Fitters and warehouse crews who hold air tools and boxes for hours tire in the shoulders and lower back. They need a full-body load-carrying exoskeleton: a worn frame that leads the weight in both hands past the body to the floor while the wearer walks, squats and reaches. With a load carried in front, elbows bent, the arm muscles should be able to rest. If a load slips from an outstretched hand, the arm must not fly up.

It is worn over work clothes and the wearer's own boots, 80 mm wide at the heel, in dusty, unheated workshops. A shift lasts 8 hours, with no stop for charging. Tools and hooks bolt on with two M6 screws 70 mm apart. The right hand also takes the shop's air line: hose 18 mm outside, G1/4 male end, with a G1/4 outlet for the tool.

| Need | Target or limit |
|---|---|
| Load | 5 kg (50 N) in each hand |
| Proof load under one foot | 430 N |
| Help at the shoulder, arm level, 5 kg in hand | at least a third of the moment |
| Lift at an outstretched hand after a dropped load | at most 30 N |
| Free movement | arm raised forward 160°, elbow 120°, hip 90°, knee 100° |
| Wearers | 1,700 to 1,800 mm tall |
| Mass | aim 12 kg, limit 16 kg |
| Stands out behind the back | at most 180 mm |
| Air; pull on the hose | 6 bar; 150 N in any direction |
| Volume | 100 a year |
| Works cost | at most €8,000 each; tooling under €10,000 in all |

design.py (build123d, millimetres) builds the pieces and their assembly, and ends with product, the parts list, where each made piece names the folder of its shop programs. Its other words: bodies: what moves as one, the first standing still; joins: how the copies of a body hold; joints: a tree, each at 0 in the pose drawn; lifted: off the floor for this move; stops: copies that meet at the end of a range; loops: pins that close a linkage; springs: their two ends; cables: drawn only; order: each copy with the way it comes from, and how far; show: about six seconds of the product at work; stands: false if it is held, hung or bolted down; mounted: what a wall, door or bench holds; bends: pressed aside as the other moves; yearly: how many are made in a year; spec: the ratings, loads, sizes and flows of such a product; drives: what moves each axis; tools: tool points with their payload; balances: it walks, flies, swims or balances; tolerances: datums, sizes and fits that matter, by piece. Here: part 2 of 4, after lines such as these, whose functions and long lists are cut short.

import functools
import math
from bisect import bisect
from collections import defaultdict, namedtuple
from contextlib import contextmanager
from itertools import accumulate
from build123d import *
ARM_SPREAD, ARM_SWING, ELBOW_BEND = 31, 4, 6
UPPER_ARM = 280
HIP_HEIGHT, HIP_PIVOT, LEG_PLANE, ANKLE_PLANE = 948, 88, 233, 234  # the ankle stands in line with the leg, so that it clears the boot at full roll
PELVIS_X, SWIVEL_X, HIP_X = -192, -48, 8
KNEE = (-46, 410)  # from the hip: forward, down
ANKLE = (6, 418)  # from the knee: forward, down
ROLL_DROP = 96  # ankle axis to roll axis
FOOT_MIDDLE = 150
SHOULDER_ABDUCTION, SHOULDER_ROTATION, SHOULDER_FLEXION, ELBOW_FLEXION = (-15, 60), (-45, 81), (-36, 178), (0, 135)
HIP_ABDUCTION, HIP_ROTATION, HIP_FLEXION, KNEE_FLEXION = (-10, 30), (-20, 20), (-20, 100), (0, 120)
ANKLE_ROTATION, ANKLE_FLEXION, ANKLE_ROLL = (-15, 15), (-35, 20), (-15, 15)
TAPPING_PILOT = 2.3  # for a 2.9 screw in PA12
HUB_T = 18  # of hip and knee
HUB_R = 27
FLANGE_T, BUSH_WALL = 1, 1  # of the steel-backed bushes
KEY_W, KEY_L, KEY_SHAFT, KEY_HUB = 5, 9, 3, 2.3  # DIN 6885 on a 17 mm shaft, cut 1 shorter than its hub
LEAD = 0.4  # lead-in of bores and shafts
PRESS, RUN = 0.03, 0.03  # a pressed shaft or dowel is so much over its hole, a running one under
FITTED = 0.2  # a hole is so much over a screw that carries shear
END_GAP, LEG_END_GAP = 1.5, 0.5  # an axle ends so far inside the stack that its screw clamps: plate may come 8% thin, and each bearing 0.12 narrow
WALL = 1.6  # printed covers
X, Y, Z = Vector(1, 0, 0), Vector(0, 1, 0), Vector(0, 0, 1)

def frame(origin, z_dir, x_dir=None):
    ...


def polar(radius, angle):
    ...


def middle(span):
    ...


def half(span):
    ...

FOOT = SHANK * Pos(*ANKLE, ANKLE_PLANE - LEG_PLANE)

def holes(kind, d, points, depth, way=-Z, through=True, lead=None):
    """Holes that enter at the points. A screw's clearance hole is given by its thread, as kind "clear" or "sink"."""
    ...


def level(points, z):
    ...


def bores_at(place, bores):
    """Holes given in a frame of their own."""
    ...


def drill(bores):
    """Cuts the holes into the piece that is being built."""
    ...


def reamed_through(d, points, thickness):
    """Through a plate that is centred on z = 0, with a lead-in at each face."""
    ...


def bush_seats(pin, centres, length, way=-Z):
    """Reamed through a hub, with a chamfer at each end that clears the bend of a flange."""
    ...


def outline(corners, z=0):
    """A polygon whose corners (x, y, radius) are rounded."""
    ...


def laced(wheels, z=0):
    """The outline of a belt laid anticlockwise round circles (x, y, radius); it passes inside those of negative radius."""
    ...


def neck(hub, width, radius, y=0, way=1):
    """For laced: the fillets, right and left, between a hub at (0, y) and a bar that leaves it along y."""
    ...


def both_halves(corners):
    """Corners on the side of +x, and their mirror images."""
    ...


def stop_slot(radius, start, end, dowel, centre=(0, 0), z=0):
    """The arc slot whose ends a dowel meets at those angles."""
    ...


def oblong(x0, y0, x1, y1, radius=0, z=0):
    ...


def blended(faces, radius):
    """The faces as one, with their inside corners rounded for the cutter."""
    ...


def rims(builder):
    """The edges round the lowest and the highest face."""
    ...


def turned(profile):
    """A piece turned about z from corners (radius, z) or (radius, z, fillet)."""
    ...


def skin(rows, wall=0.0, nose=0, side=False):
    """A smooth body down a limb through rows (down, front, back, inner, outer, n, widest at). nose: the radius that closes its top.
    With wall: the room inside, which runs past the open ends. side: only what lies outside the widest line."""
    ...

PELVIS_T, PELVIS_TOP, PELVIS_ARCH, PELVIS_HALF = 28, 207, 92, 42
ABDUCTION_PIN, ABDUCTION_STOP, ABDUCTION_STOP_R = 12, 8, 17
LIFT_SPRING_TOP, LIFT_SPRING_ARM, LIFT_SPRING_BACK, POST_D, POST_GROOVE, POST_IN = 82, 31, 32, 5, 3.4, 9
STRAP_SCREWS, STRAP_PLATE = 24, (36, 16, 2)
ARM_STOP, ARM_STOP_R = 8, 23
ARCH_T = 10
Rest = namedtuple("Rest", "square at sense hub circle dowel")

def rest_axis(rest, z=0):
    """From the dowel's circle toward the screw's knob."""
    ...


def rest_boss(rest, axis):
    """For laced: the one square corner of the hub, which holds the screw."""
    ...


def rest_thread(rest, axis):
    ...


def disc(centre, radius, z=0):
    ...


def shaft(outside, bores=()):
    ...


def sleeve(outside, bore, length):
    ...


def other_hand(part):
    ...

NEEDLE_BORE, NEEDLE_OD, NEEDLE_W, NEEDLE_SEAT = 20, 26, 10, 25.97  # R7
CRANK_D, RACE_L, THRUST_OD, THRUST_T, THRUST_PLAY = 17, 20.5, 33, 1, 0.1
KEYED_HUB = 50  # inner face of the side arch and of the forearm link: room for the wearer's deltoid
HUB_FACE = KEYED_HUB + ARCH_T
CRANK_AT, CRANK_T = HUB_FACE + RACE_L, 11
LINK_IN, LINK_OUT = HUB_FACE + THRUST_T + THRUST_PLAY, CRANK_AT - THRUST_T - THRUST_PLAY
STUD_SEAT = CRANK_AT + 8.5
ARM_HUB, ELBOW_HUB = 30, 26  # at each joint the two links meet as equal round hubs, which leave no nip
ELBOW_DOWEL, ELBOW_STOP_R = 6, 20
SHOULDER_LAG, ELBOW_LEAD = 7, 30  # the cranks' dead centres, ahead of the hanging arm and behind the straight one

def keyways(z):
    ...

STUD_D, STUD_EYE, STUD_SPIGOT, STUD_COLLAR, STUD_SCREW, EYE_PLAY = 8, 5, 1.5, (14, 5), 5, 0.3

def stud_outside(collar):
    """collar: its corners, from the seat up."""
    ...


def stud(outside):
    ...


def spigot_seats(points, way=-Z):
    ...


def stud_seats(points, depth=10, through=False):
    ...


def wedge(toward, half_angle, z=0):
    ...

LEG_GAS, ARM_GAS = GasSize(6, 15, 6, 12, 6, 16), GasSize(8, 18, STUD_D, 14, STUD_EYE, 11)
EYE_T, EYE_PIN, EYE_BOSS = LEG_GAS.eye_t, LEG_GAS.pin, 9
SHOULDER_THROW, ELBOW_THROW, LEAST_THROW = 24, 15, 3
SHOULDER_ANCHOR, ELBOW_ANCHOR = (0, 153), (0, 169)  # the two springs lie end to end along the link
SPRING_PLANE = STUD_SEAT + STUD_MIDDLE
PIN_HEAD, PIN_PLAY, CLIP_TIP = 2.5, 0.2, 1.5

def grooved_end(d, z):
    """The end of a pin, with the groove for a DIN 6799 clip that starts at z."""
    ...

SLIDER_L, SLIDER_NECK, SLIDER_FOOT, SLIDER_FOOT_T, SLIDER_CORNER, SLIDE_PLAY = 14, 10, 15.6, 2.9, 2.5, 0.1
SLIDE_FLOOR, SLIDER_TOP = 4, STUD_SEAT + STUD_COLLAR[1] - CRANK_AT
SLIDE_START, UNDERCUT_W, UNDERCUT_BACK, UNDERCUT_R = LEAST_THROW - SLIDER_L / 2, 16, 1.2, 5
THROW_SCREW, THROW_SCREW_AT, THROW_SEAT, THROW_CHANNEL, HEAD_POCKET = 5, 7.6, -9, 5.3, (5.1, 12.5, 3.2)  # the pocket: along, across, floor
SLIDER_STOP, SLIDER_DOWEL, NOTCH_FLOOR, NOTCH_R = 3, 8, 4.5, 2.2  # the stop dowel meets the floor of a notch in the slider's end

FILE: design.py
CRANK_STUB, CRANK_HALF, CRANK_TAIL, CRANK_CORNER = CRANK_AT - KEYED_HUB - END_GAP, 12, -18, 7
CRANK_OUTSIDE = [(CRANK_D / 2 - LEAD, -CRANK_STUB), (CRANK_D / 2, LEAD - CRANK_STUB), (CRANK_D / 2, 0)]
CRANK_THREAD = holes("tap", 6, [(0, 0, -CRANK_STUB)], 14, Z, False)
KEYSEAT_END, KEYSEAT_FLOOR = KEY_W / 2 + 0.2 - RACE_L, CRANK_D / 2 - KEY_SHAFT


def slider_stop(throw):
    return throw + NOTCH_FLOOR + SLIDER_STOP / 2


def crank_holes(throw):
    return holes("ream", SLIDER_STOP - PRESS, [(slider_stop(throw), 0, SLIDE_FLOOR)], SLIDE_FLOOR)


def crank(throw):
    tip, neck_half, (head_l, head_w, head_floor) = slider_stop(throw) + SLIDER_STOP, (SLIDER_NECK + SLIDE_PLAY) / 2, HEAD_POCKET
    with BuildPart() as part:
        with BuildSketch():
            add(oblong(CRANK_TAIL, -CRANK_HALF, 2 * tip, CRANK_HALF, CRANK_CORNER))
            Circle(tip, mode=Mode.INTERSECT)
        extrude(amount=CRANK_T)
        extrude(oblong(SLIDE_START, -neck_half, 2 * tip, neck_half, SLIDER_CORNER, SLIDE_FLOOR), CRANK_T, mode=Mode.SUBTRACT)
        extrude(oblong(SLIDE_START - UNDERCUT_BACK, -UNDERCUT_W / 2, 2 * tip, UNDERCUT_W / 2, UNDERCUT_R, SLIDE_FLOOR), SLIDER_FOOT_T + SLIDE_PLAY, mode=Mode.SUBTRACT)
        extrude(oblong(CRANK_TAIL, -THROW_CHANNEL / 2, 0, THROW_CHANNEL / 2, z=SLIDE_FLOOR), CRANK_T, mode=Mode.SUBTRACT)  # for the screw and its key
        extrude(oblong(THROW_SEAT - head_l, -head_w / 2, THROW_SEAT, head_w / 2, 2, head_floor), CRANK_T, mode=Mode.SUBTRACT)
        add(shaft(CRANK_OUTSIDE, CRANK_THREAD))
        seat = outline([(-KEY_W / 2, -CRANK_STUB - 5), (KEY_W / 2, -CRANK_STUB - 5), (KEY_W / 2, KEYSEAT_END, KEY_W / 2), (-KEY_W / 2, KEYSEAT_END, KEY_W / 2)])
        for s in (1, -1):
            extrude(seat.moved(frame((0, s * KEYSEAT_FLOOR, 0), s * Y, -s * X)), KEY_SHAFT + 1, mode=Mode.SUBTRACT)
        drill(crank_holes(throw))
    return part.part


def make_shoulder_crank():
    return crank(SHOULDER_THROW)


def make_elbow_crank():
    return crank(ELBOW_THROW)


LINK_W, LINK_SLIM, LINK_TAPER = 22, 16, (172, 190)  # wide under the housing, slim where it is bare
LINK_WALL, LINK_HUB, LINK_FLANGE, LINK_CHAMFER, LINK_BLEND, ARM_SLOT_DEPTH = 3, 17, 11, 1, 6.5, 9.4
UPPER_CUFF_AT, FORE_CUFF_AT = 176, 160  # the upper one sits low enough to pass the top can with the arm overhead
HOUSING_LEVEL, ELBOW_LEVEL, ELBOW_LUG = LINK_IN + 10, LINK_IN + 14.8, 23
HOUSING_SCREWS = level([(LINK_W / 2, 54), (-LINK_W / 2, 96), (LINK_W / 2, 138)], HOUSING_LEVEL)  # where the covers bear on the link
ELBOW_SCREWS = [(s * ELBOW_LUG, UPPER_ARM, ELBOW_LEVEL) for s in (1, -1)]
LINK_AXES, ANCHORS = [(0, 0), (0, UPPER_ARM)], [SHOULDER_ANCHOR, ELBOW_ANCHOR]
LINK_WINDOWS = ((22, 50, LINK_W), (58, 92, LINK_W), (100, 134, LINK_W), (194, 223, LINK_SLIM), (228, 257, LINK_SLIM))
FLEXION_SQUARE, ELBOW_CARRY, REST_LEVEL = -4, 76, LINK_IN + 5
FLEXION_REST = Rest(FLEXION_SQUARE, FLEXION_SQUARE - 90 - middle(SHOULDER_FLEXION), 1, ARM_HUB, ARM_STOP_R, ARM_STOP)
ELBOW_REST = Rest(ELBOW_CARRY, 90 + middle(ELBOW_FLEXION) - ELBOW_CARRY, -1, ELBOW_HUB, ELBOW_STOP_R, ELBOW_DOWEL)
LINK_RESTS = [(rest, Pos(*axis) * rest_axis(rest, REST_LEVEL)) for axis, rest in zip(LINK_AXES, (FLEXION_REST, ELBOW_REST))]
LINK_HOLES = (holes("seat", NEEDLE_SEAT, level(LINK_AXES, LINK_OUT), LINK_OUT - LINK_IN) + holes("lead", NEEDLE_SEAT, level(LINK_AXES, LINK_IN), 1, Z)
              + stud_seats(level(ANCHORS, STUD_SEAT))
              + [b for rest in LINK_RESTS for b in rest_thread(*rest)]
              + holes("tap", 4, [(0, UPPER_CUFF_AT + s * STRAP_SCREWS / 2, LINK_IN) for s in (1, -1)], 8.5, Z, False)
              + [b for points, depth in ((HOUSING_SCREWS, 7), (ELBOW_SCREWS, 6)) for p in points for b in holes("tap", 3, [p], depth, (-p[0] / abs(p[0]), 0, 0), False)])


def make_upper_arm_link():
    bar = outline(both_halves([(LINK_W / 2, 0), (LINK_W / 2, LINK_TAPER[0], 30), (LINK_SLIM / 2, LINK_TAPER[1], 30), (LINK_SLIM / 2, UPPER_ARM)]))
    body, lugs = [bar, *(disc(axis, LINK_HUB) for axis in LINK_AXES)], [oblong(-ELBOW_LUG, UPPER_ARM - 5, ELBOW_LUG, UPPER_ARM + 5, 1.5)]
    flanges = [laced([(*axis, rest[0].hub), rest_boss(*rest)]) for axis, rest in zip(LINK_AXES, LINK_RESTS)]
    with BuildPart() as link:
        extrude(blended(body + flanges, LINK_BLEND).moved(Pos(0, 0, LINK_IN)), LINK_FLANGE)
        chamfer(link.edges().group_by(Axis.Z)[0], LINK_CHAMFER)
        extrude(blended(body + lugs, LINK_BLEND).moved(Pos(0, 0, LINK_OUT)), LINK_IN + LINK_FLANGE - LINK_OUT)
        extrude(laced([(*anchor, STUD_COLLAR[0] / 2) for anchor in ANCHORS], LINK_OUT), STUD_SEAT - LINK_OUT)
        for y0, y1, width in LINK_WINDOWS:
            r = width / 2 - LINK_WALL
            extrude(oblong(-r, y0, r, y1, r, LINK_IN), LINK_OUT - LINK_IN, mode=Mode.SUBTRACT)
        for axis, centre, span, (rest, _) in zip(LINK_AXES, (-90, 90), (SHOULDER_FLEXION, ELBOW_FLEXION), LINK_RESTS):
            extrude(stop_slot(rest.circle, centre - half(span), centre + half(span), rest.dowel, axis, LINK_IN), ARM_SLOT_DEPTH, mode=Mode.SUBTRACT)
        drill(LINK_HOLES)
    return link.part


def make_mirrored_upper_arm_link():
    return other_hand(make_upper_arm_link())


# A round head over the crank, which narrows into a sleeve round link and spring
HOUSING_NOSE, HOUSING_RIM, HOUSING_BELLY, COVER_OUT = 36, LINK_IN + 0.5, LINK_OUT, STUD_SEAT + 21
HOUSING = tuple((y, front, back, 20, COVER_OUT - lower, n, HOUSING_BELLY) for y, front, back, lower, n in
                ((-HOUSING_NOSE, 36, -36, 0, 3.6), (5, 36, -36, 0, 3.6), (22, 33, -34, 0, 3.8), (46, 27, -31, 0, 4), (72, 23, -26.5, 0, 3.8), (104, 19, -21, 0.5, 3.3), (140, 15, -15, 1, 3), (179, 14, -14, 3, 3)))
REST_NOTCH = [(-3, HOUSING_RIM - 1), (3, REST_LEVEL + 10, 6), (62, REST_LEVEL + 10, 10), (82, HOUSING_RIM - 1)]  # in its back, for the rest's knob: down, outward
INSERT_EYES, INSERT_SEAT, INSERT_T = ((8, 14), (50, 12)), COVER_OUT - 0.8, 2.5
COVER_GRIP = 2  # plastic under the head of a cover's screw
KEY_PORT = 7  # a 4 mm key reaches the throw's screw through it while the arm hangs
PLUG_D, PLUG_T, PLUG_L = 13, 1.5, 9  # a black plug closes the deep screw well in the housing's front
PLUG_AT = frame((24, *HOUSING_SCREWS[0][1:]), X)


def key_port(angle):
    return holes("drill", KEY_PORT, [(*polar(-CRANK_TAIL, angle), CRANK_AT + THROW_SCREW_AT)], 40, polar(1, angle))


def cover_holes(points):
    """For screws that lie along x, with their heads sunk."""
    return [b for x, y, z in points for s in [x / abs(x)] for b in holes("clear", 3, [(x - s, y, z)], 5, s * X) + holes("flat", 6.6, [(x + s * COVER_GRIP, y, z)], 30, s * X)]


def insert_shape(gap=0):
    """A figure of eight."""
    (top, big), (low, small) = INSERT_EYES
    waist = [(s * 30, (top + low) / 2, gap - 20) for s in (1, -1)]
    return laced([(0, top, big + gap), waist[0], (0, low, small + gap), waist[1]], INSERT_SEAT)


@functools.cache
def make_shoulder_housing():
    with BuildPart() as room:
        add(skin(HOUSING, WALL, HOUSING_NOSE))
        for x, y, z in HOUSING_SCREWS:
            extrude(oblong(x, y - 5, math.copysign(60, x), y + 5, z=z - 5), 10, mode=Mode.SUBTRACT)  # pads on the link's sides
        extrude(disc((0, 0), PLUG_D / 2 + 2, -WALL).moved(PLUG_AT), 10, mode=Mode.SUBTRACT)
    with BuildPart() as housing:
        add(skin(HOUSING, 0, HOUSING_NOSE))
        add(room.part, mode=Mode.SUBTRACT)
        split(bisect_by=Plane.XY.offset(HOUSING_RIM))
        extrude(Plane.YZ * outline(REST_NOTCH), -2 * HOUSING_NOSE, mode=Mode.SUBTRACT)
        extrude(insert_shape(0.3), 5, mode=Mode.SUBTRACT)
        drill(cover_holes(HOUSING_SCREWS) + key_port(ARM_SWING - SHOULDER_LAG - 90) + holes("flat", PLUG_D + 0.6, [PLUG_AT.position], 10, X))
    return housing.part


def make_mirrored_shoulder_housing():
    return other_hand(make_shoulder_housing())


def make_housing_insert():
    with BuildPart() as insert:
        extrude(insert_shape(), INSERT_T)
        fillet(insert.faces().sort_by(Axis.Z)[-1].edges(), 1.5)
        for y, r in INSERT_EYES:
            extrude(oblong(-4, y - r + 6, 4, y + r - 6, 4, INSERT_SEAT), INSERT_T, mode=Mode.SUBTRACT)
    return insert.part


ELBOW_ROOM, ELBOW_RIM, ELBOW_SEAM, ELBOW_LAP, ELBOW_OUT = 24.6, LINK_IN + LINK_FLANGE + 0.3, CRANK_AT + CRANK_T + 2.5, 2, STUD_SEAT + 17
ELBOW_CAP_R, ELBOW_CAP_ROOM, ELBOW_MOUTH = 24.5, 22.9, 62  # the link and the gas spring leave by the mouth: half its angle


def make_elbow_cover():
    with BuildPart() as cover:
        add(turned([(ELBOW_ROOM, ELBOW_RIM), (ELBOW_HUB, ELBOW_RIM), (ELBOW_HUB, ELBOW_SEAM), (ELBOW_ROOM, ELBOW_SEAM)]))
        extrude(wedge(-90, ELBOW_MOUTH), ELBOW_SEAM, mode=Mode.SUBTRACT)
        for s in (1, -1):
            extrude(oblong(s * ELBOW_LUG, -4, s * (ELBOW_HUB + 0.2), 4, z=ELBOW_RIM), LINK_OUT - ELBOW_RIM)  # pads on the link's lugs
            drill(holes("clear", 3, [(s * ELBOW_LUG, 0, ELBOW_LEVEL)], 5, s * X))
        drill(key_port(90 - ELBOW_BEND - ELBOW_LEAD))
    return cover.part


def make_elbow_cap():
    spigot, foot, ceiling = ELBOW_ROOM - 0.2, ELBOW_SEAM - ELBOW_LAP, ELBOW_OUT - 3.5
    with BuildPart() as cover:
        add(turned([(ELBOW_CAP_ROOM, foot), (spigot, foot), (spigot, ELBOW_SEAM), (ELBOW_CAP_R + 1, ELBOW_SEAM), (ELBOW_CAP_R, ELBOW_OUT, 7), (15.5, ELBOW_OUT), (14.5, ELBOW_OUT - 1.5), (0, ELBOW_OUT - 1.5),
                    (0, ceiling), (ELBOW_CAP_ROOM - 2.2, ceiling), (ELBOW_CAP_ROOM, ceiling - 2.5)]))
        extrude(wedge(-90, ELBOW_MOUTH), SPRING_PLANE + EYE_BOSS / 2 + 0.6, mode=Mode.SUBTRACT)
        drill(holes("drill", 7, [(*polar(9, a), ELBOW_OUT) for a in range(45, 360, 90)], 4))
    return cover.part


# The forearm link is centred on z = 0, and is turned over for the right arm
FORE_W, FORE_L, FORE_ROUND = 22, 230, 2
CLAMPS, CLAMP_L, CLAMP_W, CLAMP_SCREWS = (88, 218), 20, 24, 12
# The hand frame's far bar is the grip. Drawn fully in, it is 288 from the elbow; with the upper clamp moved down its row of holes
# the rod draws out to 367, and a wearer of 1750 takes 350
CLAMP_ROW = [CLAMPS[0] + (k - 0.5) * CLAMP_SCREWS for k in range(5)]
ROD_D, ROD_BORE, ROD_PLANE, ROD_TOP = 14, 8, KEYED_HUB + 30, 38  # a drawn tube
ELBOW_STOP = polar(ELBOW_STOP_R, 90 + middle(ELBOW_FLEXION))
FORE_HOLES = (reamed_through(CRANK_D, [(0, 0)], ARCH_T) + reamed_through(ELBOW_DOWEL - PRESS, [ELBOW_STOP], ARCH_T)
              + holes("clear", 4, [(0, y, ARCH_T / 2) for y in CLAMP_ROW + [CLAMPS[1] + s * CLAMP_SCREWS / 2 for s in (1, -1)]], ARCH_T)
              + holes("tap", 4, [(0, FORE_CUFF_AT + s * STRAP_SCREWS / 2, ARCH_T / 2) for s in (1, -1)], ARCH_T))


def make_forearm_link():
    right, left = neck(ELBOW_HUB, FORE_W, 25)
    with BuildPart() as link:
        extrude(laced([(0, 0, ELBOW_HUB), right, (FORE_W / 2 - 6, FORE_L - 6, 6), (6 - FORE_W / 2, FORE_L - 6, 6), left]), ARCH_T / 2, both=True)
        fillet(rims(link), FORE_ROUND)
        for y0, y1 in ((ELBOW_HUB, CLAMPS[0] - 12), (FORE_CUFF_AT + 17, CLAMPS[1] - 12)):
            extrude(oblong(-6, y0, 6, y1, 6), ARCH_T, both=True, mode=Mode.SUBTRACT)
        drill(FORE_HOLES)
        extrude(keyways(0).moved(Rot(0, 0, -ELBOW_LEAD)), ARCH_T, both=True, mode=Mode.SUBTRACT)
    return link.part


# Rod clamp: z along the rod, y outward
CLAMP_FOOT, CLAMP_TOP = HUB_FACE - ROD_PLANE, 15
THUMB_D, SPINDLE_D = 6, 8


def clamp_holes(screw):
    return (holes("ream", ROD_D + 0.1, [(0, 0, CLAMP_L / 2)], CLAMP_L) + holes("tap", screw, [(0, CLAMP_TOP, 0)], CLAMP_TOP - 5, -Y)
            + holes("tap", 4, [(0, CLAMP_FOOT, s * CLAMP_SCREWS / 2) for s in (1, -1)], 7.5, Y, False))


def rod_clamp(screw):
    with BuildPart() as clamp:
        extrude(outline(both_halves([(FORE_W / 2 - 2, CLAMP_FOOT, 1), (CLAMP_W / 2, -4, 20), (CLAMP_W / 2, CLAMP_TOP, 7)])), CLAMP_L / 2, both=True)
        drill(clamp_holes(screw))
    return clamp.part


def make_rod_clamp():
    return rod_clamp(THUMB_D)


def make_wrist_clamp():
    return rod_clamp(SPINDLE_D)


STEM_TOP, STEM_T, HAND_AT, HAND_T, HAND_SCREWS, STEM_SOCKET, STEM_PIN = 233, 20, 285, 5, 30, 22, 4
ROD_L = STEM_TOP + STEM_SOCKET - ROD_TOP
ROD_END = 12  # a slip fit in the stem, turned until the cross holes meet, then pinned and bonded
ROD_FLAT, ROD_FLAT_ENDS = 5.5, (28, ROD_L - 4)  # both screws bear here, so that the rod neither turns nor slides out
ROD_OUTSIDE = [(ROD_END / 2 - LEAD, 0), ((ROD_END - RUN) / 2, 0.8), ((ROD_END - RUN) / 2, STEM_SOCKET), (ROD_D / 2, STEM_SOCKET), (ROD_D / 2, ROD_L - 1), (ROD_D / 2 - 1, ROD_L)]
ROD_HOLES = holes("drill", STEM_PIN, [(0, ROD_END / 2, STEM_SOCKET / 2)], ROD_END, -Y, lead=True)


def make_hand_rod():
    with BuildPart() as rod:
        add(shaft(ROD_OUTSIDE, holes("drill", ROD_BORE, [(0, 0, ROD_L)], ROD_L) + ROD_HOLES))
        extrude(oblong(-ROD_D, ROD_FLAT, ROD_D, ROD_D, z=ROD_FLAT_ENDS[0]), ROD_FLAT_ENDS[1] - ROD_FLAT_ENDS[0], mode=Mode.SUBTRACT)
    return rod.part


WRIST_RING = 30  # the black rubber ring on which the stem meets the wrist clamp


def wrist_ring_shape():
    return disc((0, 0), WRIST_RING / 2).cut(disc((0, 0), ROD_D / 2 + 0.1))


def make_wrist_ring():
    return flat_piece(wrist_ring_shape(), PAD_T)


HOLDER_SCREWS = [(-8, HAND_AT - 10.5), (3, HAND_AT - 8)]
STEM_ROUND = 3
STEM_HOLES = (holes("drill", STEM_PIN, [(0, STEM_TOP + STEM_SOCKET / 2, STEM_T / 2)], STEM_T, lead=True) + holes("drill", 5 + FITTED, [(-x, y, STEM_T / 2) for x, y in HOLDER_SCREWS], STEM_T)
              + holes("ream", ROD_END, [(0, STEM_TOP, 0)], STEM_SOCKET + 1.5, Y, False) + holes("tap", 6, [(s * HAND_SCREWS / 2, HAND_AT, 0) for s in (1, -1)], 12.6, -Y, False))


def make_hand_stem():
    with BuildPart() as stem:
        extrude(outline(both_halves([(11, STEM_TOP, 3.5), (9.5, STEM_TOP + 26, 20), (21, HAND_AT - 16, 6), (21, HAND_AT, 3.5)])), STEM_T / 2, both=True)
        fillet(rims(stem), STEM_ROUND)
        drill(STEM_HOLES)
    return stem.part


HAND_HALF, HAND_REACH, HAND_BAR = 56, 104, 12  # y inward from the rod
GRIP_BAR, GRIP_D, GRIP_L = 8, 24, 82  # the far bar's width, and the halved rubber tube that rounds it for the hand
TOOL_BOLTS, TOOL_AT = 70, 5  # a tool's bracket or a load hook is bolted under the frame's root with two M6
HAND_HOLES = holes("clear", 6, [(s * x / 2, y, HAND_T) for x, y in ((HAND_SCREWS, 0), (TOOL_BOLTS, TOOL_AT)) for s in (1, -1)], HAND_T)


def hand_frame_shape():
    outside = outline(both_halves([(24, -9.5, 20), (HAND_HALF, 4, 10), (HAND_HALF + 2, HAND_REACH, 4)]))
    return outside.cut(outline(both_halves([(HAND_HALF - HAND_BAR, 16, 6), (HAND_HALF + 2 - HAND_BAR, HAND_REACH - GRIP_BAR, 4)])))


def make_hand_frame():
    with BuildPart() as hand:
        extrude(hand_frame_shape(), HAND_T)
        drill(HAND_HOLES)
    return hand.part


SPINDLE_L, SPINDLE_THREAD, KNOB_THREAD = 56, 13, 10
SPINDLE_OUTSIDE = [(3.2, 0), (SPINDLE_D / 2, 0.8), (SPINDLE_D / 2, SPINDLE_L), (2.3, SPINDLE_L), (2.3, SPINDLE_L + 2), (3, SPINDLE_L + 2),
                   (3, SPINDLE_L + KNOB_THREAD - 0.7), (2.3, SPINDLE_L + KNOB_THREAD)]


def make_lock_spindle():
    return shaft(SPINDLE_OUTSIDE)


# The air hose's fitting, at the right hand: z runs up from the middle of its neck
HOSE_D, FITTING_NECK, FITTING_BORE, HOLDER_H, PIPE = 18, 35, 8, 16, 13.16  # G1/4
FITTING_UP = Vector(0.28, -0.88, 0.38).normalized()
FITTING_AT = frame((-28, HAND_AT - 6, ROD_PLANE + 39), FITTING_UP, FITTING_UP * FITTING_UP.Z - Z)  # x points to the stem's outer face
FITTING_TIP, FITTING_TOP, FITTING_R, FITTING_SHOULDER, FITTING_DOME = -100, 30, 22, -HOLDER_H / 2 - 0.3, 15
CIRCLIP_GROOVE, CIRCLIP_SLOT, CIRCLIP_T, CIRCLIP_AT = 33, 1.6, 1.5, HOLDER_H / 2  # DIN 471: the hose's pull hangs on it
FITTING_FLATS = (22, 10)  # for a spanner, while the hose end is tightened: across, along
FITTING_OUTSIDE = [(12, FITTING_TIP), (13, -88), (FITTING_R, -22), (FITTING_R, FITTING_SHOULDER), (FITTING_NECK / 2, FITTING_SHOULDER),
                   (FITTING_NECK / 2, CIRCLIP_AT), (CIRCLIP_GROOVE / 2, CIRCLIP_AT), (CIRCLIP_GROOVE / 2, CIRCLIP_AT + CIRCLIP_SLOT), (FITTING_NECK / 2, CIRCLIP_AT + CIRCLIP_SLOT),
                   (FITTING_NECK / 2, FITTING_TOP, FITTING_DOME)]
# G1/4 below for the hose, and in the side for the lead of the tool, whose own trigger shuts the air off. The outlet swivels with the fitting
OUTLET_AT, OUTLET_FACE, OUTLET_SEAT = -28, 17, 22
FITTING_HOLES = holes("tap", PIPE, [(0, 0, FITTING_TIP)], 14, Z, False) + holes("drill", FITTING_BORE, [(0, 0, FITTING_TIP)], OUTLET_AT + FITTING_BORE / 2 - FITTING_TIP, Z, False)
OUTLET_HOLES = holes("flat", OUTLET_SEAT, [(0, -FITTING_R, OUTLET_AT)], FITTING_R - OUTLET_FACE, Y) + holes("tap", PIPE, [(0, -OUTLET_FACE, OUTLET_AT)], 12, Y, False)


def make_hose_fitting():
    across, along = FITTING_FLATS
    with BuildPart() as fitting:
        add(shaft(FITTING_OUTSIDE, FITTING_HOLES + OUTLET_HOLES))
        for s in (1, -1):
            extrude(oblong(-FITTING_R, s * across / 2, FITTING_R, s * FITTING_R, z=FITTING_TIP), along, mode=Mode.SUBTRACT)
    return fitting.part


HOLDER_R, HOLDER_PLAY, HOLDER_FOOT = 22, 0.3, (7, 36)  # for a snag of 150 N in any direction, 15 N m; the foot: from and to, across
STEM_FACE = FITTING_AT.inverse() * Pos(0, 0, ROD_PLANE + STEM_T / 2)
HOLDER_HOLES = bores_at(STEM_FACE, holes("tap", 5, level(HOLDER_SCREWS, 0), 11, Z, False))


def holder_shape():
    (near, far), reach = HOLDER_FOOT, 35
    return laced([(0, 0, HOLDER_R), (reach, near, 0), (reach, far, 0), (reach - 9, far - 4, 4)], -HOLDER_H / 2).cut(disc((0, 0), FITTING_NECK / 2 + HOLDER_PLAY, -HOLDER_H / 2))


def make_hose_holder():
    """A ring in which the fitting swivels, between its shoulder and a circlip. Its slanted foot is screwed to the stem. Mirrored for the right hand."""
    with BuildPart() as holder:
        extrude(holder_shape(), HOLDER_H)
        split(bisect_by=Plane(STEM_FACE))
        drill(HOLDER_HOLES)
    return other_hand(holder.part)


# ================================================================ hip
# Hip fork and hip arm, seen from above, from the abduction pin: x forward, y outward
HIP_LINK_H, FORK_GAP, FORK_LUG, FORK_THROAT, TONGUE_T = 28, PELVIS_T + 2 * FLANGE_T + 0.2, 7, 27, 12
LAP_ROW, LAP_SCREWS = (52, 72, 92, 112), (72, 92)  # sets the hips' width
FORK_HALF, FORK_NOSE = FORK_GAP / 2 + FORK_LUG, 12
HIP_FORK_HOLES = (holes("ream", ABDUCTION_PIN, [(-FORK_HALF, 0, 0)], 2 * FORK_HALF, X) + holes("ream", ABDUCTION_STOP - PRESS, [(-FORK_HALF, ABDUCTION_STOP_R, 0)], 2 * FORK_HALF, X)
                  + holes("drill", 8 + FITTED, [(-TONGUE_T, y, 0) for y in LAP_ROW], TONGUE_T, X) + holes("tap", POST_D, [(-FORK_HALF, LIFT_SPRING_ARM, 0)], POST_IN + 1.5, X, False))
LIFT_SPRING = dict(wire=2.2, outer=16, active_coils=18, free_length=65, fitted_length=round(math.hypot(LIFT_SPRING_TOP, LIFT_SPRING_ARM) + POST_GROOVE, 2))  # inside its hooks


def make_hip_fork():
    r, g, end = HIP_LINK_H / 2, FORK_GAP / 2, LAP_ROW[-1] + 10
    with BuildPart() as fork:
        extrude(outline([(-FORK_HALF, -r - 1), (-g, -r - 1), (-g, FORK_THROAT, 3.2), (g, FORK_THROAT, 3.2), (g, -r - 1), (FORK_HALF, -r - 1), (FORK_HALF, FORK_THROAT + 9, 8), (0, FORK_THROAT + 13, 6.5),
                         (0, end, 2), (-TONGUE_T, end, 4), (-TONGUE_T, FORK_THROAT + 16, 6.5), (-FORK_HALF, FORK_THROAT + 8, 8)]), r, both=True)
        extrude(Plane.YZ * outline([(-r, -r, FORK_NOSE), (end + 1, -r), (end + 1, r), (-r, r, FORK_NOSE)]), 2 * FORK_HALF, both=True, mode=Mode.INTERSECT)
        drill(HIP_FORK_HOLES)
    return fork.part


SWIVEL = (SWIVEL_X - PELVIS_X, LEG_PLANE - HIP_PIVOT)
SWIVEL_PIN, LEG_STOP, SWIVEL_STOP_R, HIP_ARM_T, HIP_ARM_ROUND, NOSE_FLAT = 10, 6, 15, 12, 4, 12
HIP_ARM_HOLES = bush_seats(SWIVEL_PIN, [SWIVEL], HIP_LINK_H) + holes("tap", 8, [(0, y, 0) for y in LAP_SCREWS], HIP_ARM_T, X)


def make_hip_arm():
    (x, y), t, tail = SWIVEL, HIP_ARM_T / 2, LAP_SCREWS[0] - 10
    with BuildPart() as arm:
        extrude(outline([(0, tail, 4.5), (2 * t, tail, 4.5), (2 * t, y - t, 38), (x - 70, y - t, 120), (x - 26, y - 14, 60), (x + NOSE_FLAT, y - 14, 6.5), (x + NOSE_FLAT, y + 14, 6.5),
                         (x - 26, y + 14, 60), (x - 70, y + t, 120), (0, y + t, 38 + HIP_ARM_T)]), HIP_LINK_H / 2, both=True)
        fillet(rims(arm), HIP_ARM_ROUND)
        extrude(stop_slot(SWIVEL_STOP_R, 180 + HIP_ROTATION[0], 180 + HIP_ROTATION[1], LEG_STOP, SWIVEL), HIP_LINK_H, both=True, mode=Mode.SUBTRACT)
        extrude(laced([(x - 31, y, 6.5), (x - 50, y, 3.5)]), HIP_LINK_H, both=True, mode=Mode.SUBTRACT)
        drill(HIP_ARM_HOLES)
    return arm.part


# Hip and knee carry the load beside the leg: two bushes on a steel sleeve, at 28 MPa with frame and payload on one leg and 52 at the proof load
LEG_SLEEVE, LEG_AXLE = 15, 10
LEG_STOP_R, SWIVEL_BACK, PAD_T, PAD_SQUEEZE = 20.5, SWIVEL_X - HIP_X, 5, 0.3
KNUCKLE_THROAT = SWIVEL_BACK + NOSE_FLAT + PAD_T - PAD_SQUEEZE
# A gas strut stands outside each hip, from a horn of the knuckle down to the thigh bar. It rights the trunk and presses the knee on its stop:
# 10 N m a side at 30 degrees of flexion, 17 at 60, 25 at 90. Behind its dead centre, at toe-off, it draws the unloaded knee forward off the stop.
HORN_R, HORN_BOSS, HIP_DEAD_CENTRE, HIP_ANCHOR, HIP_STUD_D, HIP_STUD_H = 35, 9, -5, (0, 121), 16, 17.5
HORN = polar(HORN_R, -90 - HIP_DEAD_CENTRE)
HIP_STUD_OUTSIDE = stud_outside([(HIP_STUD_D / 2, 0), (HIP_STUD_D / 2, 2), (5.5, 6), (5, HIP_STUD_H)])
# For work at one place a plunger in the outer cheek locks the upright hip. The loads' forward moment, up to 41 N m a side
# or 1460 N on the pin, then goes from the spine into the straight legs, and none of it through the wearer's back
HIP_LOCK, LOCK_THREAD, LOCK_PIN = (-28, 0), 10, 6
KNUCKLE_HOLES = (bush_seats(LEG_SLEEVE, [(0, 0)], HUB_T) + holes("ream", SWIVEL_PIN, [(SWIVEL_BACK, -FORK_HALF, 0)], 2 * FORK_HALF, Y)
                 + holes("ream", LEG_STOP - PRESS, [(SWIVEL_BACK - SWIVEL_STOP_R, -FORK_HALF, 0)], 2 * FORK_HALF, Y)
                 + stud_seats([(*HORN, HUB_T / 2)], HUB_T, True) + spigot_seats([(*HORN, -HUB_T / 2)], Z) + holes("drill", LOCK_PIN + FITTED, [(*HIP_LOCK, HUB_T / 2)], HUB_T))


def make_hip_stud():
    return stud(HIP_STUD_OUTSIDE)

def make_hip_knuckle():
    back, g = SWIVEL_BACK - SWIVEL_STOP_R - 8, FORK_GAP / 2
    with BuildPart() as knuckle:
        with BuildSketch() as shape:
            add(laced([(0, 0, HUB_R), (*HORN, HORN_BOSS)]))
            add(outline([(0, FORK_HALF), (back, FORK_HALF, 4), (back, g, 1), (KNUCKLE_THROAT, g, 3.2), (KNUCKLE_THROAT, -g, 3.2), (back, -g, 1), (back, -FORK_HALF, 4), (0, -FORK_HALF)]))
            fillet(shape.vertices().filter_by_position(Axis.X, -HUB_R, -1).filter_by(lambda v: abs(abs(v.Y) - FORK_HALF) < 0.01), 10)
        extrude(amount=HUB_T / 2, both=True)
        extrude(stop_slot(LEG_STOP_R, 90 - HIP_FLEXION[1], 90 - HIP_FLEXION[0], LEG_STOP), HUB_T, both=True, mode=Mode.SUBTRACT)
        drill(KNUCKLE_HOLES)
    return knuckle.part


HIP_PAD = (22, HUB_T)


def pad_shape(size):
    return oblong(-size[0] / 2, -size[1] / 2, size[0] / 2, size[1] / 2, 1)


def pad(size):
    with BuildPart() as rubber:
        extrude(pad_shape(size), PAD_T)
    return rubber.part


def make_hip_pad():
    return pad(HIP_PAD)


def pin_outside(d, grip, head=None):
    """A headed pin with a clip; the head's seat is at z = 0."""
    head = head or d / 2 + 4
    return [(head - 0.8, -PIN_HEAD), (head, 0.8 - PIN_HEAD), (head, 0), ((d - RUN) / 2, 0), *grooved_end(d, grip + PIN_PLAY)]


ABDUCTION_PIN_OUTSIDE, SWIVEL_PIN_OUTSIDE = pin_outside(ABDUCTION_PIN, 2 * FORK_HALF), pin_outside(SWIVEL_PIN, 2 * FORK_HALF)
ABDUCTION_PIN_HOLES, SWIVEL_PIN_HOLES = (holes("drill", d, [(0, 0, -PIN_HEAD)], 2 * FORK_HALF - 2, Z, False) for d in (7, 5))


def make_abduction_pin():
    return shaft(ABDUCTION_PIN_OUTSIDE, ABDUCTION_PIN_HOLES)


def make_swivel_pin():
    return shaft(SWIVEL_PIN_OUTSIDE, SWIVEL_PIN_HOLES)


# ================================================================ thigh
THIGH_T, PLATE_T = HUB_T + 2 * FLANGE_T + 0.2, 4
PLATE_OUT = THIGH_T / 2 + PLATE_T
CHEEK_SCREWS = [(5, 41), (6, 62)]


def plate_holes(kind, d, points):
    return holes(kind, d, level(points, PLATE_T / 2), PLATE_T)


CHEEK_HOLES = plate_holes("ream", LEG_AXLE, [(0, 0)]) + plate_holes("ream", LEG_STOP - PRESS, [(0, LEG_STOP_R)]) + plate_holes("drill", 5 + FITTED, CHEEK_SCREWS)
CHEEK_HOLES += plate_holes("tap", LOCK_THREAD, [HIP_LOCK])


def hip_cheek_shape():
    return outline([(17, -17, 17), (17, 100, 3), (10, 100, 3), (-2, 64, 40), (-5, 33, 30), (-13, 14, 8), (HIP_LOCK[0] - 9, 7, 7), (HIP_LOCK[0] - 9, -7, 7), (-4, -17, 17)])


def make_hip_cheek():
    with BuildPart() as cheek:
        extrude(hip_cheek_shape(), PLATE_T / 2, both=True)
        drill(CHEEK_HOLES)
    return cheek.part


LEG_AXLE_L, AXLE_CAP = 2 * (PLATE_OUT - LEG_END_GAP), (32, 5)


def chamfered(d, length):
    return [(d / 2 - LEAD, 0), (d / 2, LEAD), (d / 2, length - LEAD), (d / 2 - LEAD, length)]


LEG_AXLE_OUTSIDE, LEG_SLEEVE_OUTSIDE = chamfered(LEG_AXLE - RUN, LEG_AXLE_L), chamfered(LEG_SLEEVE - RUN, THIGH_T)
LEG_SLEEVE_HOLES = holes("ream", LEG_AXLE, [(0, 0, THIGH_T)], THIGH_T)
LEG_AXLE_HOLES = holes("tap", 6, [(0, 0, LEG_AXLE_L)], LEG_AXLE_L)
AXLE_CAP_OUTSIDE = [(AXLE_CAP[0] / 2, 0), (AXLE_CAP[0] / 2, 1.5), (AXLE_CAP[0] / 2 - 6, AXLE_CAP[1])]
AXLE_CAP_HOLES = holes("sink", 6, [(0, 0, AXLE_CAP[1])], AXLE_CAP[1])


def make_leg_axle():
    return shaft(LEG_AXLE_OUTSIDE, LEG_AXLE_HOLES)


def make_leg_sleeve():
    return shaft(LEG_SLEEVE_OUTSIDE, LEG_SLEEVE_HOLES)


def make_axle_cap():
    return shaft(AXLE_CAP_OUTSIDE, AXLE_CAP_HOLES)


THIGH_ROW = [(-15, y) for y in range(150, 271, 20)]  # sets the thigh's length
THIGH_SCREWS = THIGH_ROW[2], THIGH_ROW[4]
THIGH_ROUND, THIGH_FLUTE = 3, 8.8
THIGH_BAR_HOLES = holes("tap", 5, level(CHEEK_SCREWS, THIGH_T / 2), THIGH_T) + holes("tap", 6, level(THIGH_ROW, THIGH_T / 2), THIGH_T)
THIGH_BAR_HOLES += holes("tap", STUD_SCREW, [(*HIP_ANCHOR, THIGH_T / 2)], THIGH_T) + [
    b for s in (1, -1) for b in holes("flat", HIP_STUD_D + 1, [(*HIP_ANCHOR, s * THIGH_T / 2)], (THIGH_T - HUB_T) / 2, -s * Z) + spigot_seats([(*HIP_ANCHOR, s * HUB_T / 2)], -s * Z)]


def make_thigh_bar():
    with BuildPart() as bar:
        extrude(outline([(-12, 31, 10), (14, 31, 6), (14, 180, 30), (-6, 232, 40), (-6, 279, 9), (-24, 279, 9), (-24, 130, 200), (-33, 52, 20)]), THIGH_T / 2, both=True)
        fillet(rims(bar), THIGH_ROUND)
        for s in (1, -1):  # flutes, which leave a rear and a front member
            for corners in ([(-8.5, 132), (9, 132), (9, 179), (-8.5, 224)], [(-28, 54), (-10, 36), (-2, 36), (-2, 71), (9, 71), (9, 110), (-21.5, 110)]):
                extrude(outline([(x, y, 5.2) for x, y in corners], s * THIGH_T / 2), -s * THIGH_FLUTE, mode=Mode.SUBTRACT)
        drill(THIGH_BAR_HOLES)
    return bar.part


BRIDGE, BRIDGE_AT = (10, THIGH_T - 0.4), (14, 43)  # the rubber buffer across the bar's front, between the cheeks
BRIDGE_T = 3


def make_hip_buffer():
    return flat_piece(pad_shape(BRIDGE), BRIDGE_T)


STRUT_ANCHOR, STRUT_LEVER = (-39, 137), (-39, 59)  # from the hip; from the knee
KNEE_STOP_AT = -60
KNEE_STOP = tuple(Vector(*KNEE) + polar(LEG_STOP_R, KNEE_STOP_AT))[:2]
SHELL_SCREWS, GUARD_SCREWS = [(-42, 208), (-52, 350)], [(-31, 334), (-35, 362)]
PLATE_HOLES = (plate_holes("ream", LEG_AXLE, [KNEE]) + plate_holes("ream", LEG_STOP - PRESS, [KNEE_STOP]) + plate_holes("ream", EYE_PIN, [STRUT_ANCHOR])
               + plate_holes("drill", 6 + FITTED, THIGH_SCREWS) + plate_holes("tap", 3, SHELL_SCREWS) + plate_holes("clear", 3, GUARD_SCREWS))
PLATE = [(*STRUT_ANCHOR, 8), (*THIGH_SCREWS[0], 10), (*THIGH_SCREWS[1], 10), (58, 304, -80), (*KNEE, 18), (-118, 372, -60), (-51, 184, 9)]


def thigh_plate_shape():
    return laced(PLATE).cut(oblong(-52, 215, -26, 248, 6), oblong(-52, 179, -26, 201, 6), oblong(-52, 256, -28, 318, 8))  # windows


def make_thigh_plate():
    with BuildPart() as plate:
        extrude(thigh_plate_shape(), PLATE_T / 2, both=True)
        drill(PLATE_HOLES)
    return plate.part


# The knee spring's cylinder slides freely in this guide for the first 70 degrees, so that a stride neither strokes it nor works against it.
# It meets the guide's floor in a squat, and gives 14 N m, falling to 10 at the stop
GUIDE_D, GUIDE_BORE, GUIDE_FLOOR, GUIDE_L, GUIDE_NOSE, GUIDE_VENT = 19, LEG_GAS.tube + 0.5, 18, 132, 8, 4
GUIDE_OUTSIDE = [(GUIDE_D / 2 - 4, -GUIDE_NOSE), (GUIDE_D / 2, 4 - GUIDE_NOSE), (GUIDE_D / 2, GUIDE_L - LEAD), (GUIDE_D / 2 - LEAD, GUIDE_L)]
GUIDE_SOCKET = holes("flat", GUIDE_BORE, [(0, 0, GUIDE_L)], GUIDE_L - GUIDE_FLOOR, through=False, lead=True)
GUIDE_HOLES = [b for d, z in ((EYE_PIN + 0.1, 0), (GUIDE_VENT, GUIDE_FLOOR + GUIDE_VENT)) for b in holes("drill", d, [(0, GUIDE_D / 2, z)], GUIDE_D, -Y)]


def make_strut_guide():
    return shaft(GUIDE_OUTSIDE, GUIDE_SOCKET + GUIDE_HOLES)


THIGH_SKIN = tuple((y, front, back, -t, t, n, 0) for y, front, back, t, n in
                   ((98, 18, -39, 15, 4), (124, 18, -53, 21, 4), (150, 18, -62, 22, 3.6), (178, 19, -72, 22, 3.2), (205, 23, -73, 22, 2.8), (240, 22, -72, 22, 2.6), (270, 18, -71, 21.5, 2.6),
                    (310, 12, -70, 21, 2.6), (350, 8, -68, 20.5, 2.8), (384, 5, -67, 20, 3)))
SHELL_TOP = [(40, 90), (40, 190), (-10, 170, 16), (-24, 101, 6), (-48, 106), (-48, 90)]  # cut away: the rear rises as a fin over the strut's anchor
GUARD_LINE = ((8, 302), (-22, 385))  # parts the knee guard from the shell
SHELL_SEAT = PLATE_OUT + COVER_GRIP
SHELL_WINDOW = [(-42, 219, 5), (1, 221, 4), (-21, 310, 30), (-28, 372, 4), (-42, 372, 4)]
SHELL_SCOOP, SCOOP_FLOOR = [(-25, 181, 6), (3, 183, 4), (3, 215, 4), (-25, 202, 8)], 17.5


def ahead_of_guard_line(gap):
    (x0, y0), (x1, y1) = GUARD_LINE
    return [(x0 + gap, y0 + gap), (90, y0 + gap), (90, 2 * y1 - y0), (2 * x1 - x0 + gap, 2 * y1 - y0)]


@functools.cache
def make_thigh_shell():
    """The half on the side of +z, with a short scoop, and a long tapering window on the thigh plate."""
    with BuildPart() as room:
        add(skin(THIGH_SKIN, WALL, 0, True))
        with Locations(*level(SHELL_SCREWS, PLATE_OUT)):
            Cylinder(5.5, 10, align=(Align.CENTER, Align.CENTER, Align.MIN), mode=Mode.SUBTRACT)
        with BuildSketch(Plane.XY.offset(SCOOP_FLOOR - WALL)):
            add(outline(SHELL_SCOOP))
            offset(amount=WALL)
        extrude(amount=10, mode=Mode.SUBTRACT)
    with BuildPart() as shell:
        add(skin(THIGH_SKIN, 0, 0, True))
        add(room.part, mode=Mode.SUBTRACT)
        for corners in (ahead_of_guard_line(0), SHELL_TOP):
            extrude(outline(corners, -5), 30, mode=Mode.SUBTRACT)
        extrude(oblong(-90, 90, -20, 400, z=-5), 5 + THIGH_T / 2 + 0.4, mode=Mode.SUBTRACT)  # the strut swings out here
        for corners, floor in ((SHELL_SCOOP, SCOOP_FLOOR), (SHELL_WINDOW, 0)):
            extrude(outline(corners, floor), 30, mode=Mode.SUBTRACT)
        drill(holes("drill", 12, level(THIGH_SCREWS[:1], 0), 30, Z) + holes("clear", 3, level(SHELL_SCREWS, 0), 30, Z) + holes("flat", 6.6, level(SHELL_SCREWS, SHELL_SEAT), 10, Z))
    return shell.part


def make_mirrored_thigh_shell():
    return other_hand(make_thigh_shell())


def make_knee_guard():
    with BuildPart() as room:
        add(skin(THIGH_SKIN, WALL))
        extrude(outline([(-22, 290), (35, 290), (7.3, 366.8, 12), (-6.8, 381, 6), (-22, 381)]), 30, both=True, mode=Mode.INTERSECT)
    with BuildPart() as tongue:  # between the plates
        add(skin(THIGH_SKIN, WALL / 2))
        extrude(outline([(-39, 327, 4), (14, 327), (8, 362), (0, 371), (-42, 371, 4)]), THIGH_T / 2, both=True, mode=Mode.INTERSECT)
    with BuildPart() as guard:
        add(skin(THIGH_SKIN))
        extrude(outline([ahead_of_guard_line(0.4)[0], (33, GUARD_LINE[0][1] + 0.4), (9, 368, 14), (-6, 383, 8), (GUARD_LINE[1][0] + 1.3, 383)]), 30, both=True, mode=Mode.INTERSECT)
        add(room.part, mode=Mode.SUBTRACT)
        add(tongue.part)
        extrude(outline([(-24, 331, 3), (1, 331, 3), (-3, 366, 3), (-28, 366, 3)]), THIGH_T / 2, both=True, mode=Mode.SUBTRACT)
        drill(holes("drill", TAPPING_PILOT, level(GUARD_SCREWS, THIGH_T / 2), THIGH_T))
    return guard.part


# ================================================================ shank and foot
SHANK_ROUND, LEVER_R, LEVER_SLOT, LEVER_SLOT_L, LEVER_DEPTH = 3, 9, EYE_T + 1, 28, 8
SHANK_STEP = 15
SHANK_SCREWS = [(ANKLE[0], 320 + k * SHANK_STEP) for k in (0, 1)]
SHANK_HOLES = (bush_seats(LEG_SLEEVE, [(0, 0)], HUB_T) + holes("ream", EYE_PIN, level([STRUT_LEVER], HUB_T / 2), HUB_T) + holes("drill", 10, [(35, 3, HUB_T / 2)], HUB_T)
               + holes("tap", 5, level(SHANK_SCREWS, HUB_T / 2), HUB_T))
SHANK_END, SHANK_HALF = 343, 8
SHANK_SHAPE = [(-HUB_R, -HUB_R, HUB_R), (6, -HUB_R, HUB_R), (62, -2, 12), (-8, 95, 150), (-29, 205, 200), (ANKLE[0] + SHANK_HALF, 305, 60), (ANKLE[0] + SHANK_HALF, SHANK_END, SHANK_HALF),
               (ANKLE[0] - SHANK_HALF, SHANK_END, SHANK_HALF), (ANKLE[0] - SHANK_HALF, 311, 60), (-42, 207, 213), (-24, STRUT_LEVER[1] + LEVER_R, 6.5),
               *((STRUT_LEVER[0] - LEVER_R, STRUT_LEVER[1] + s * LEVER_R, LEVER_R) for s in (1, -1)), (-HUB_R, STRUT_LEVER[1] - LEVER_R, 6.5)]


def make_shank():
    with BuildPart() as shank:
        extrude(outline(SHANK_SHAPE), HUB_T / 2, both=True)
        fillet(rims(shank), SHANK_ROUND)
        extrude(stop_slot(LEG_STOP_R, KNEE_STOP_AT - KNEE_FLEXION[0], KNEE_STOP_AT - KNEE_FLEXION[1], LEG_STOP), HUB_T, both=True, mode=Mode.SUBTRACT)
        extrude(outline([(-17, 22, 5.5), (41, 14, 5.5), (-17, 95, 3.2)]), HUB_T, both=True, mode=Mode.SUBTRACT)
        extrude(oblong(STRUT_LEVER[0] - 12, STRUT_LEVER[1] - LEVER_SLOT_L / 2, STRUT_LEVER[0] + LEVER_DEPTH, STRUT_LEVER[1] + LEVER_SLOT_L / 2), LEVER_SLOT / 2, both=True, mode=Mode.SUBTRACT)  # for the strut's eye
        drill(SHANK_HOLES)
    return shank.part


LEVER_PIN_OUTSIDE, ANCHOR_PIN_OUTSIDE = pin_outside(EYE_PIN, HUB_T, LEVER_R), pin_outside(EYE_PIN, 2 * PLATE_OUT)


def make_anchor_pin():
    return shaft(ANCHOR_PIN_OUTSIDE)


def make_lever_pin():
    return shaft(LEVER_PIN_OUTSIDE)


# From the ankle's centre
ANKLE_R, ANKLE_T, ANKLE_TOP, ANKLE_THROAT, STIRRUP_T, ANKLE_PIN = 22, 24, -30, -12, 13, 10
ANKLE_GAP = STIRRUP_T + 2 * FLANGE_T + 0.2
ANKLE_STOP, ANKLE_STOP_R, SMALL_STOP, TWIST_R = 6, 16, 4, 14
TWIST_SCREW = (10, 20)  # shoulder screw
SLEEVE_LOW, SLEEVE_HIGH = ANKLE_TOP - FLANGE_T - 0.1, ANKLE_TOP - TWIST_SCREW[1] + FLANGE_T + 0.1
TANG_OUT = LEG_PLANE - HUB_T / 2 - ANKLE_PLANE
TANG_IN = TANG_OUT - 8  # the leg's load bends the tang with 8 N m
TANG_ROW = [(0, SHANK_SCREWS[0][1] - ANKLE[1] + k * SHANK_STEP) for k in range(-1, 3)]  # sets the shank's length
TANG_SCREWS = TANG_ROW[1:3]
# The heel spring presses 12 N harder than the one ahead of the pin, which holds the lifted foot level
ANKLE_SPRING = dict(wire=0.8, outer=8.4, active_coils=11, free_length=35.5, fitted_length=25)
HEEL_SPRING = dict(ANKLE_SPRING, wire=1, active_coils=10.5, free_length=34, shot_peened=True)
TWIST_SPRING = dict(wire=0.7, outer=5.5, active_coils=8, free_length=16.5, fitted_length=14)
ANKLE_SPRING_AT, WINDOW_W, WINDOW_DEPTH = 15, 8.5, 2.4
UPWARD = frame((0, 0, 0), -Y, X)  # x forward, y outward, z up
SLEEVE_HOLES = (holes("sink", 5, level(TANG_ROW, TANG_IN), TANG_OUT - TANG_IN, Z) + bush_seats(TWIST_SCREW[0], [(0, (SLEEVE_LOW + SLEEVE_HIGH) / 2)], SLEEVE_LOW - SLEEVE_HIGH, -Y)
                + holes("ream", SMALL_STOP - PRESS, [(-TWIST_R, SLEEVE_LOW, 0)], SLEEVE_LOW - SLEEVE_HIGH, -Y))


def spring_window(y):
    half_length = TWIST_SPRING["fitted_length"] / 2
    return oblong(TWIST_R - WINDOW_W / 2, -half_length, TWIST_R + WINDOW_W / 2, half_length, 1.5, -y).moved(UPWARD)


def make_ankle_sleeve():
    top = TANG_ROW[0][1] - 10
    with BuildPart() as part:
        extrude(outline(both_halves([(21, TANG_IN, 4), (21, 9, 3), (0, 13, 30)]), -SLEEVE_LOW).moved(UPWARD), SLEEVE_LOW - SLEEVE_HIGH)
        extrude(outline(both_halves([(17, SLEEVE_HIGH + 1), (17, SLEEVE_HIGH), (10, SLEEVE_HIGH, 6.5), (10, top, 9)]), TANG_IN), TANG_OUT - TANG_IN)
        extrude(spring_window(SLEEVE_LOW), WINDOW_DEPTH, mode=Mode.SUBTRACT)
        drill(SLEEVE_HOLES)
    return part.part


ANKLE_ROUND = 2
ANKLE_FORK_HOLES = (holes("ream", ANKLE_PIN, [(0, 0, ANKLE_T / 2)], ANKLE_T) + holes("ream", ANKLE_STOP - PRESS, [(0, ANKLE_STOP_R, ANKLE_T / 2)], ANKLE_T)
                    + holes("tap", 8, [(0, ANKLE_TOP, 0)], ANKLE_THROAT - ANKLE_TOP, Y)
                    + holes("flat", 8.8, [(s * ANKLE_SPRING_AT, ANKLE_THROAT, 0) for s in (1, -1)], ANKLE_SPRING["fitted_length"] + ANKLE_THROAT, -Y, False))


def make_ankle_fork():
    with BuildPart() as fork:
        extrude(outline(both_halves([(ANKLE_R, ANKLE_TOP, 3), (ANKLE_R, ANKLE_R, ANKLE_R)])), ANKLE_T / 2, both=True)
        fillet(rims(fork), ANKLE_ROUND)
        extrude(oblong(-30, ANKLE_THROAT, 30, 30), ANKLE_GAP / 2, both=True, mode=Mode.SUBTRACT)
        extrude(spring_window(ANKLE_TOP), -WINDOW_DEPTH, mode=Mode.SUBTRACT)
        extrude(stop_slot(TWIST_R, 180 + ANKLE_ROTATION[0], 180 + ANKLE_ROTATION[1], SMALL_STOP, z=-ANKLE_TOP).moved(UPWARD), -3.4, mode=Mode.SUBTRACT)
        drill(ANKLE_FORK_HOLES)
    return fork.part


# Toward the wearer there is only a low, smooth head. The pin is pressed into that cheek, and an axle cap is screwed to its outer end
ANKLE_HEAD, ANKLE_PIN_L, ANKLE_PIN_SEAT = (16, 1.5), ANKLE_T + 0.1, 3.8
ANKLE_PIN_OUTSIDE = [(ANKLE_HEAD[0] / 2 - 1.2, -ANKLE_HEAD[1]), (ANKLE_HEAD[0] / 2, 1.2 - ANKLE_HEAD[1]), (ANKLE_HEAD[0] / 2, 0), ((ANKLE_PIN + PRESS) / 2, 0),
                     ((ANKLE_PIN + PRESS) / 2, ANKLE_PIN_SEAT), ((ANKLE_PIN - RUN) / 2, ANKLE_PIN_SEAT + LEAD), *chamfered(ANKLE_PIN - RUN, ANKLE_PIN_L)[2:]]
ANKLE_PIN_HOLES = holes("tap", 6, [(0, 0, ANKLE_PIN_L)], 9, through=False)


def make_ankle_pin():
    return shaft(ANKLE_PIN_OUTSIDE, ANKLE_PIN_HOLES)


def coil(spring):
    return sleeve(spring["outer"], spring["outer"] - 2 * spring["wire"], spring["fitted_length"])


def make_ankle_spring():
    return coil(ANKLE_SPRING)


def make_heel_spring():
    return coil(HEEL_SPRING)


def make_lift_spring():
    return coil(LIFT_SPRING)


def make_twist_spring():
    return coil(TWIST_SPRING)


ROLL_PIN, ROLL_STOP_R, STIRRUP_HALF, STIRRUP_FOOT = 6, 11, 26, ROLL_DROP + 7
SPRING_PIP, PIP_IN = (4, 8), 5  # a dowel keeps the front spring on its shoulder, which slopes away as the toes go down
STIRRUP_HOLES = (bush_seats(ANKLE_PIN, [(0, 0)], STIRRUP_T) + bush_seats(ROLL_PIN, [(0, ROLL_DROP)], 2 * STIRRUP_HALF, X)
                 + [b for s in (1, -1) for b in holes("ream", SMALL_STOP - PRESS, [(s * STIRRUP_HALF, ROLL_DROP - ROLL_STOP_R, 0)], 14, -s * X)]
                 + holes("ream", SPRING_PIP[0] - PRESS, [(ANKLE_SPRING_AT, 0, 0)], PIP_IN + 1, Y, False))


def make_stirrup():
    with BuildPart() as stirrup:
        extrude(outline(both_halves([(9.5, -9.5, 7), (9.5, 0, 1.6), (19, 0, 1), (19, 16, 12), (12, 38, 30), (20, 76, 6.5), (STIRRUP_HALF, 80, 2), (STIRRUP_HALF, STIRRUP_FOOT, 1)])), STIRRUP_T / 2, both=True)
        extrude(outline([(0, 20, 3.2), (14.5, 89, 4), (-14.5, 89, 4)]), STIRRUP_T, both=True, mode=Mode.SUBTRACT)
        extrude(stop_slot(ANKLE_STOP_R, 90 + ANKLE_FLEXION[0], 90 + ANKLE_FLEXION[1], ANKLE_STOP), STIRRUP_T, both=True, mode=Mode.SUBTRACT)
        drill(STIRRUP_HOLES)
    return stirrup.part


# Foot, from the floor under the ankle: x forward, y outward, z up
SOLE = Pos(FOOT.position.X, ANKLE_PLANE, 0)
ROLL_HEIGHT = FOOT.position.Z - ROLL_DROP
TREAD_T, HEEL_T, FOOT_PLATE_T, EAR_T, EAR_HALF, EAR_ROUND = 6, 8, 4, 6, 9, 5
SOLE_TOP, EAR_IN = TREAD_T + HEEL_T, STIRRUP_HALF + FLANGE_T + 0.1
EAR_OUT = EAR_IN + EAR_T
PAD_FLOOR = FOOT.position.Z - STIRRUP_FOOT - PAD_T + PAD_SQUEEZE
SOLE_SCREWS = [(-17, -23), (17, -23), (0, -34)]
BRACKET = both_halves([(13, -43, 8), (EAR_OUT, -20, 10), (EAR_OUT, EAR_HALF)])
BRACKET_HOLES = holes("tap", 4, level(SOLE_SCREWS, TREAD_T), HEEL_T, Z) + holes("ream", ROLL_PIN, [(-EAR_OUT, 0, ROLL_HEIGHT)], 2 * EAR_OUT, X)
ROLL_PAD = (40, STIRRUP_T)


def make_foot_bracket():
    across = frame((0, 0, ROLL_HEIGHT), X, Y)
    with BuildPart() as bracket:
        extrude(outline(BRACKET, TREAD_T), HEEL_T)
        ear = outline(both_halves([(EAR_HALF, SOLE_TOP - 1 - ROLL_HEIGHT), (EAR_HALF, ROLL_STOP_R + 6, EAR_ROUND)]))
        for s in (1, -1):
            extrude(ear.moved(across * Pos(0, 0, s * EAR_IN)), s * EAR_T)
        extrude(stop_slot(ROLL_STOP_R, 90 + ANKLE_ROLL[0], 90 + ANKLE_ROLL[1], SMALL_STOP).moved(across), EAR_OUT, both=True, mode=Mode.SUBTRACT)
        extrude(oblong(-22, -7, 22, 20, 3.2, PAD_FLOOR), 5, mode=Mode.SUBTRACT)  # for the rubber pad
        drill(BRACKET_HOLES)
    return bracket.part


ROLL_PIN_OUTSIDE = pin_outside(ROLL_PIN, 2 * EAR_OUT)


def make_roll_pin():
    return shaft(ROLL_PIN_OUTSIDE)


def make_roll_pad():
    return pad(ROLL_PAD)


SOLE_LINE = FOOT_MIDDLE - ANKLE_PLANE
HEEL_END, HEEL_FRONT, TOE_LINE, TOE_TIP, HEEL_HALF, BALL_HALF = -88, 38, 112, 204, 40, 50
BINDING_AT, BINDING_W, BINDING_SLOT = (59, 34), 25, (28, 4)  # the slots of the instep strap: ahead of the ankle, off the foot's middle
LOOP_AT = (-10, 31)  # those of the heel loop, right under the ankle
PLATE_EAR = (26, -14)  # it lies on the foot bracket: half its length, its edge
FOOT_PLATE_HOLES = holes("sink", 4, level(SOLE_SCREWS, FOOT_PLATE_T / 2), FOOT_PLATE_T)


def sole(corners, line=SOLE_LINE):
    """An outline that is the same on both sides of the foot's middle; corners (x, half width, radius)."""
    return [(x, line - w, r) for x, w, r in corners] + [(x, line + w, r) for x, w, r in reversed(corners)]


def foot_plate_shape():
    (ear, edge), root, (long, wide) = PLATE_EAR, SOLE_LINE + HEEL_HALF, BINDING_SLOT
    plate = outline(sole([(HEEL_END, HEEL_HALF - 2, 34), (46, HEEL_HALF, 100), (100, BALL_HALF, 60), (TOE_LINE, BALL_HALF, 1)])[:-1]
                    + [(ear + 2, root, 8), (ear, edge, 7), (-ear, edge, 7), (-ear - 8, root - 1, 10), (HEEL_END, root - 2, 34)])
    return plate.cut(*(oblong(-long / 2, -wide / 2, long / 2, wide / 2, 1.5).moved(Pos(x, SOLE_LINE + s * y)) for x, y in (BINDING_AT, LOOP_AT) for s in (1, -1)))


def make_foot_plate():
    with BuildPart() as plate:
        extrude(foot_plate_shape(), FOOT_PLATE_T / 2, both=True)
        drill(FOOT_PLATE_HOLES)
    return plate.part


def make_right_foot_plate():
    return other_hand(make_foot_plate())
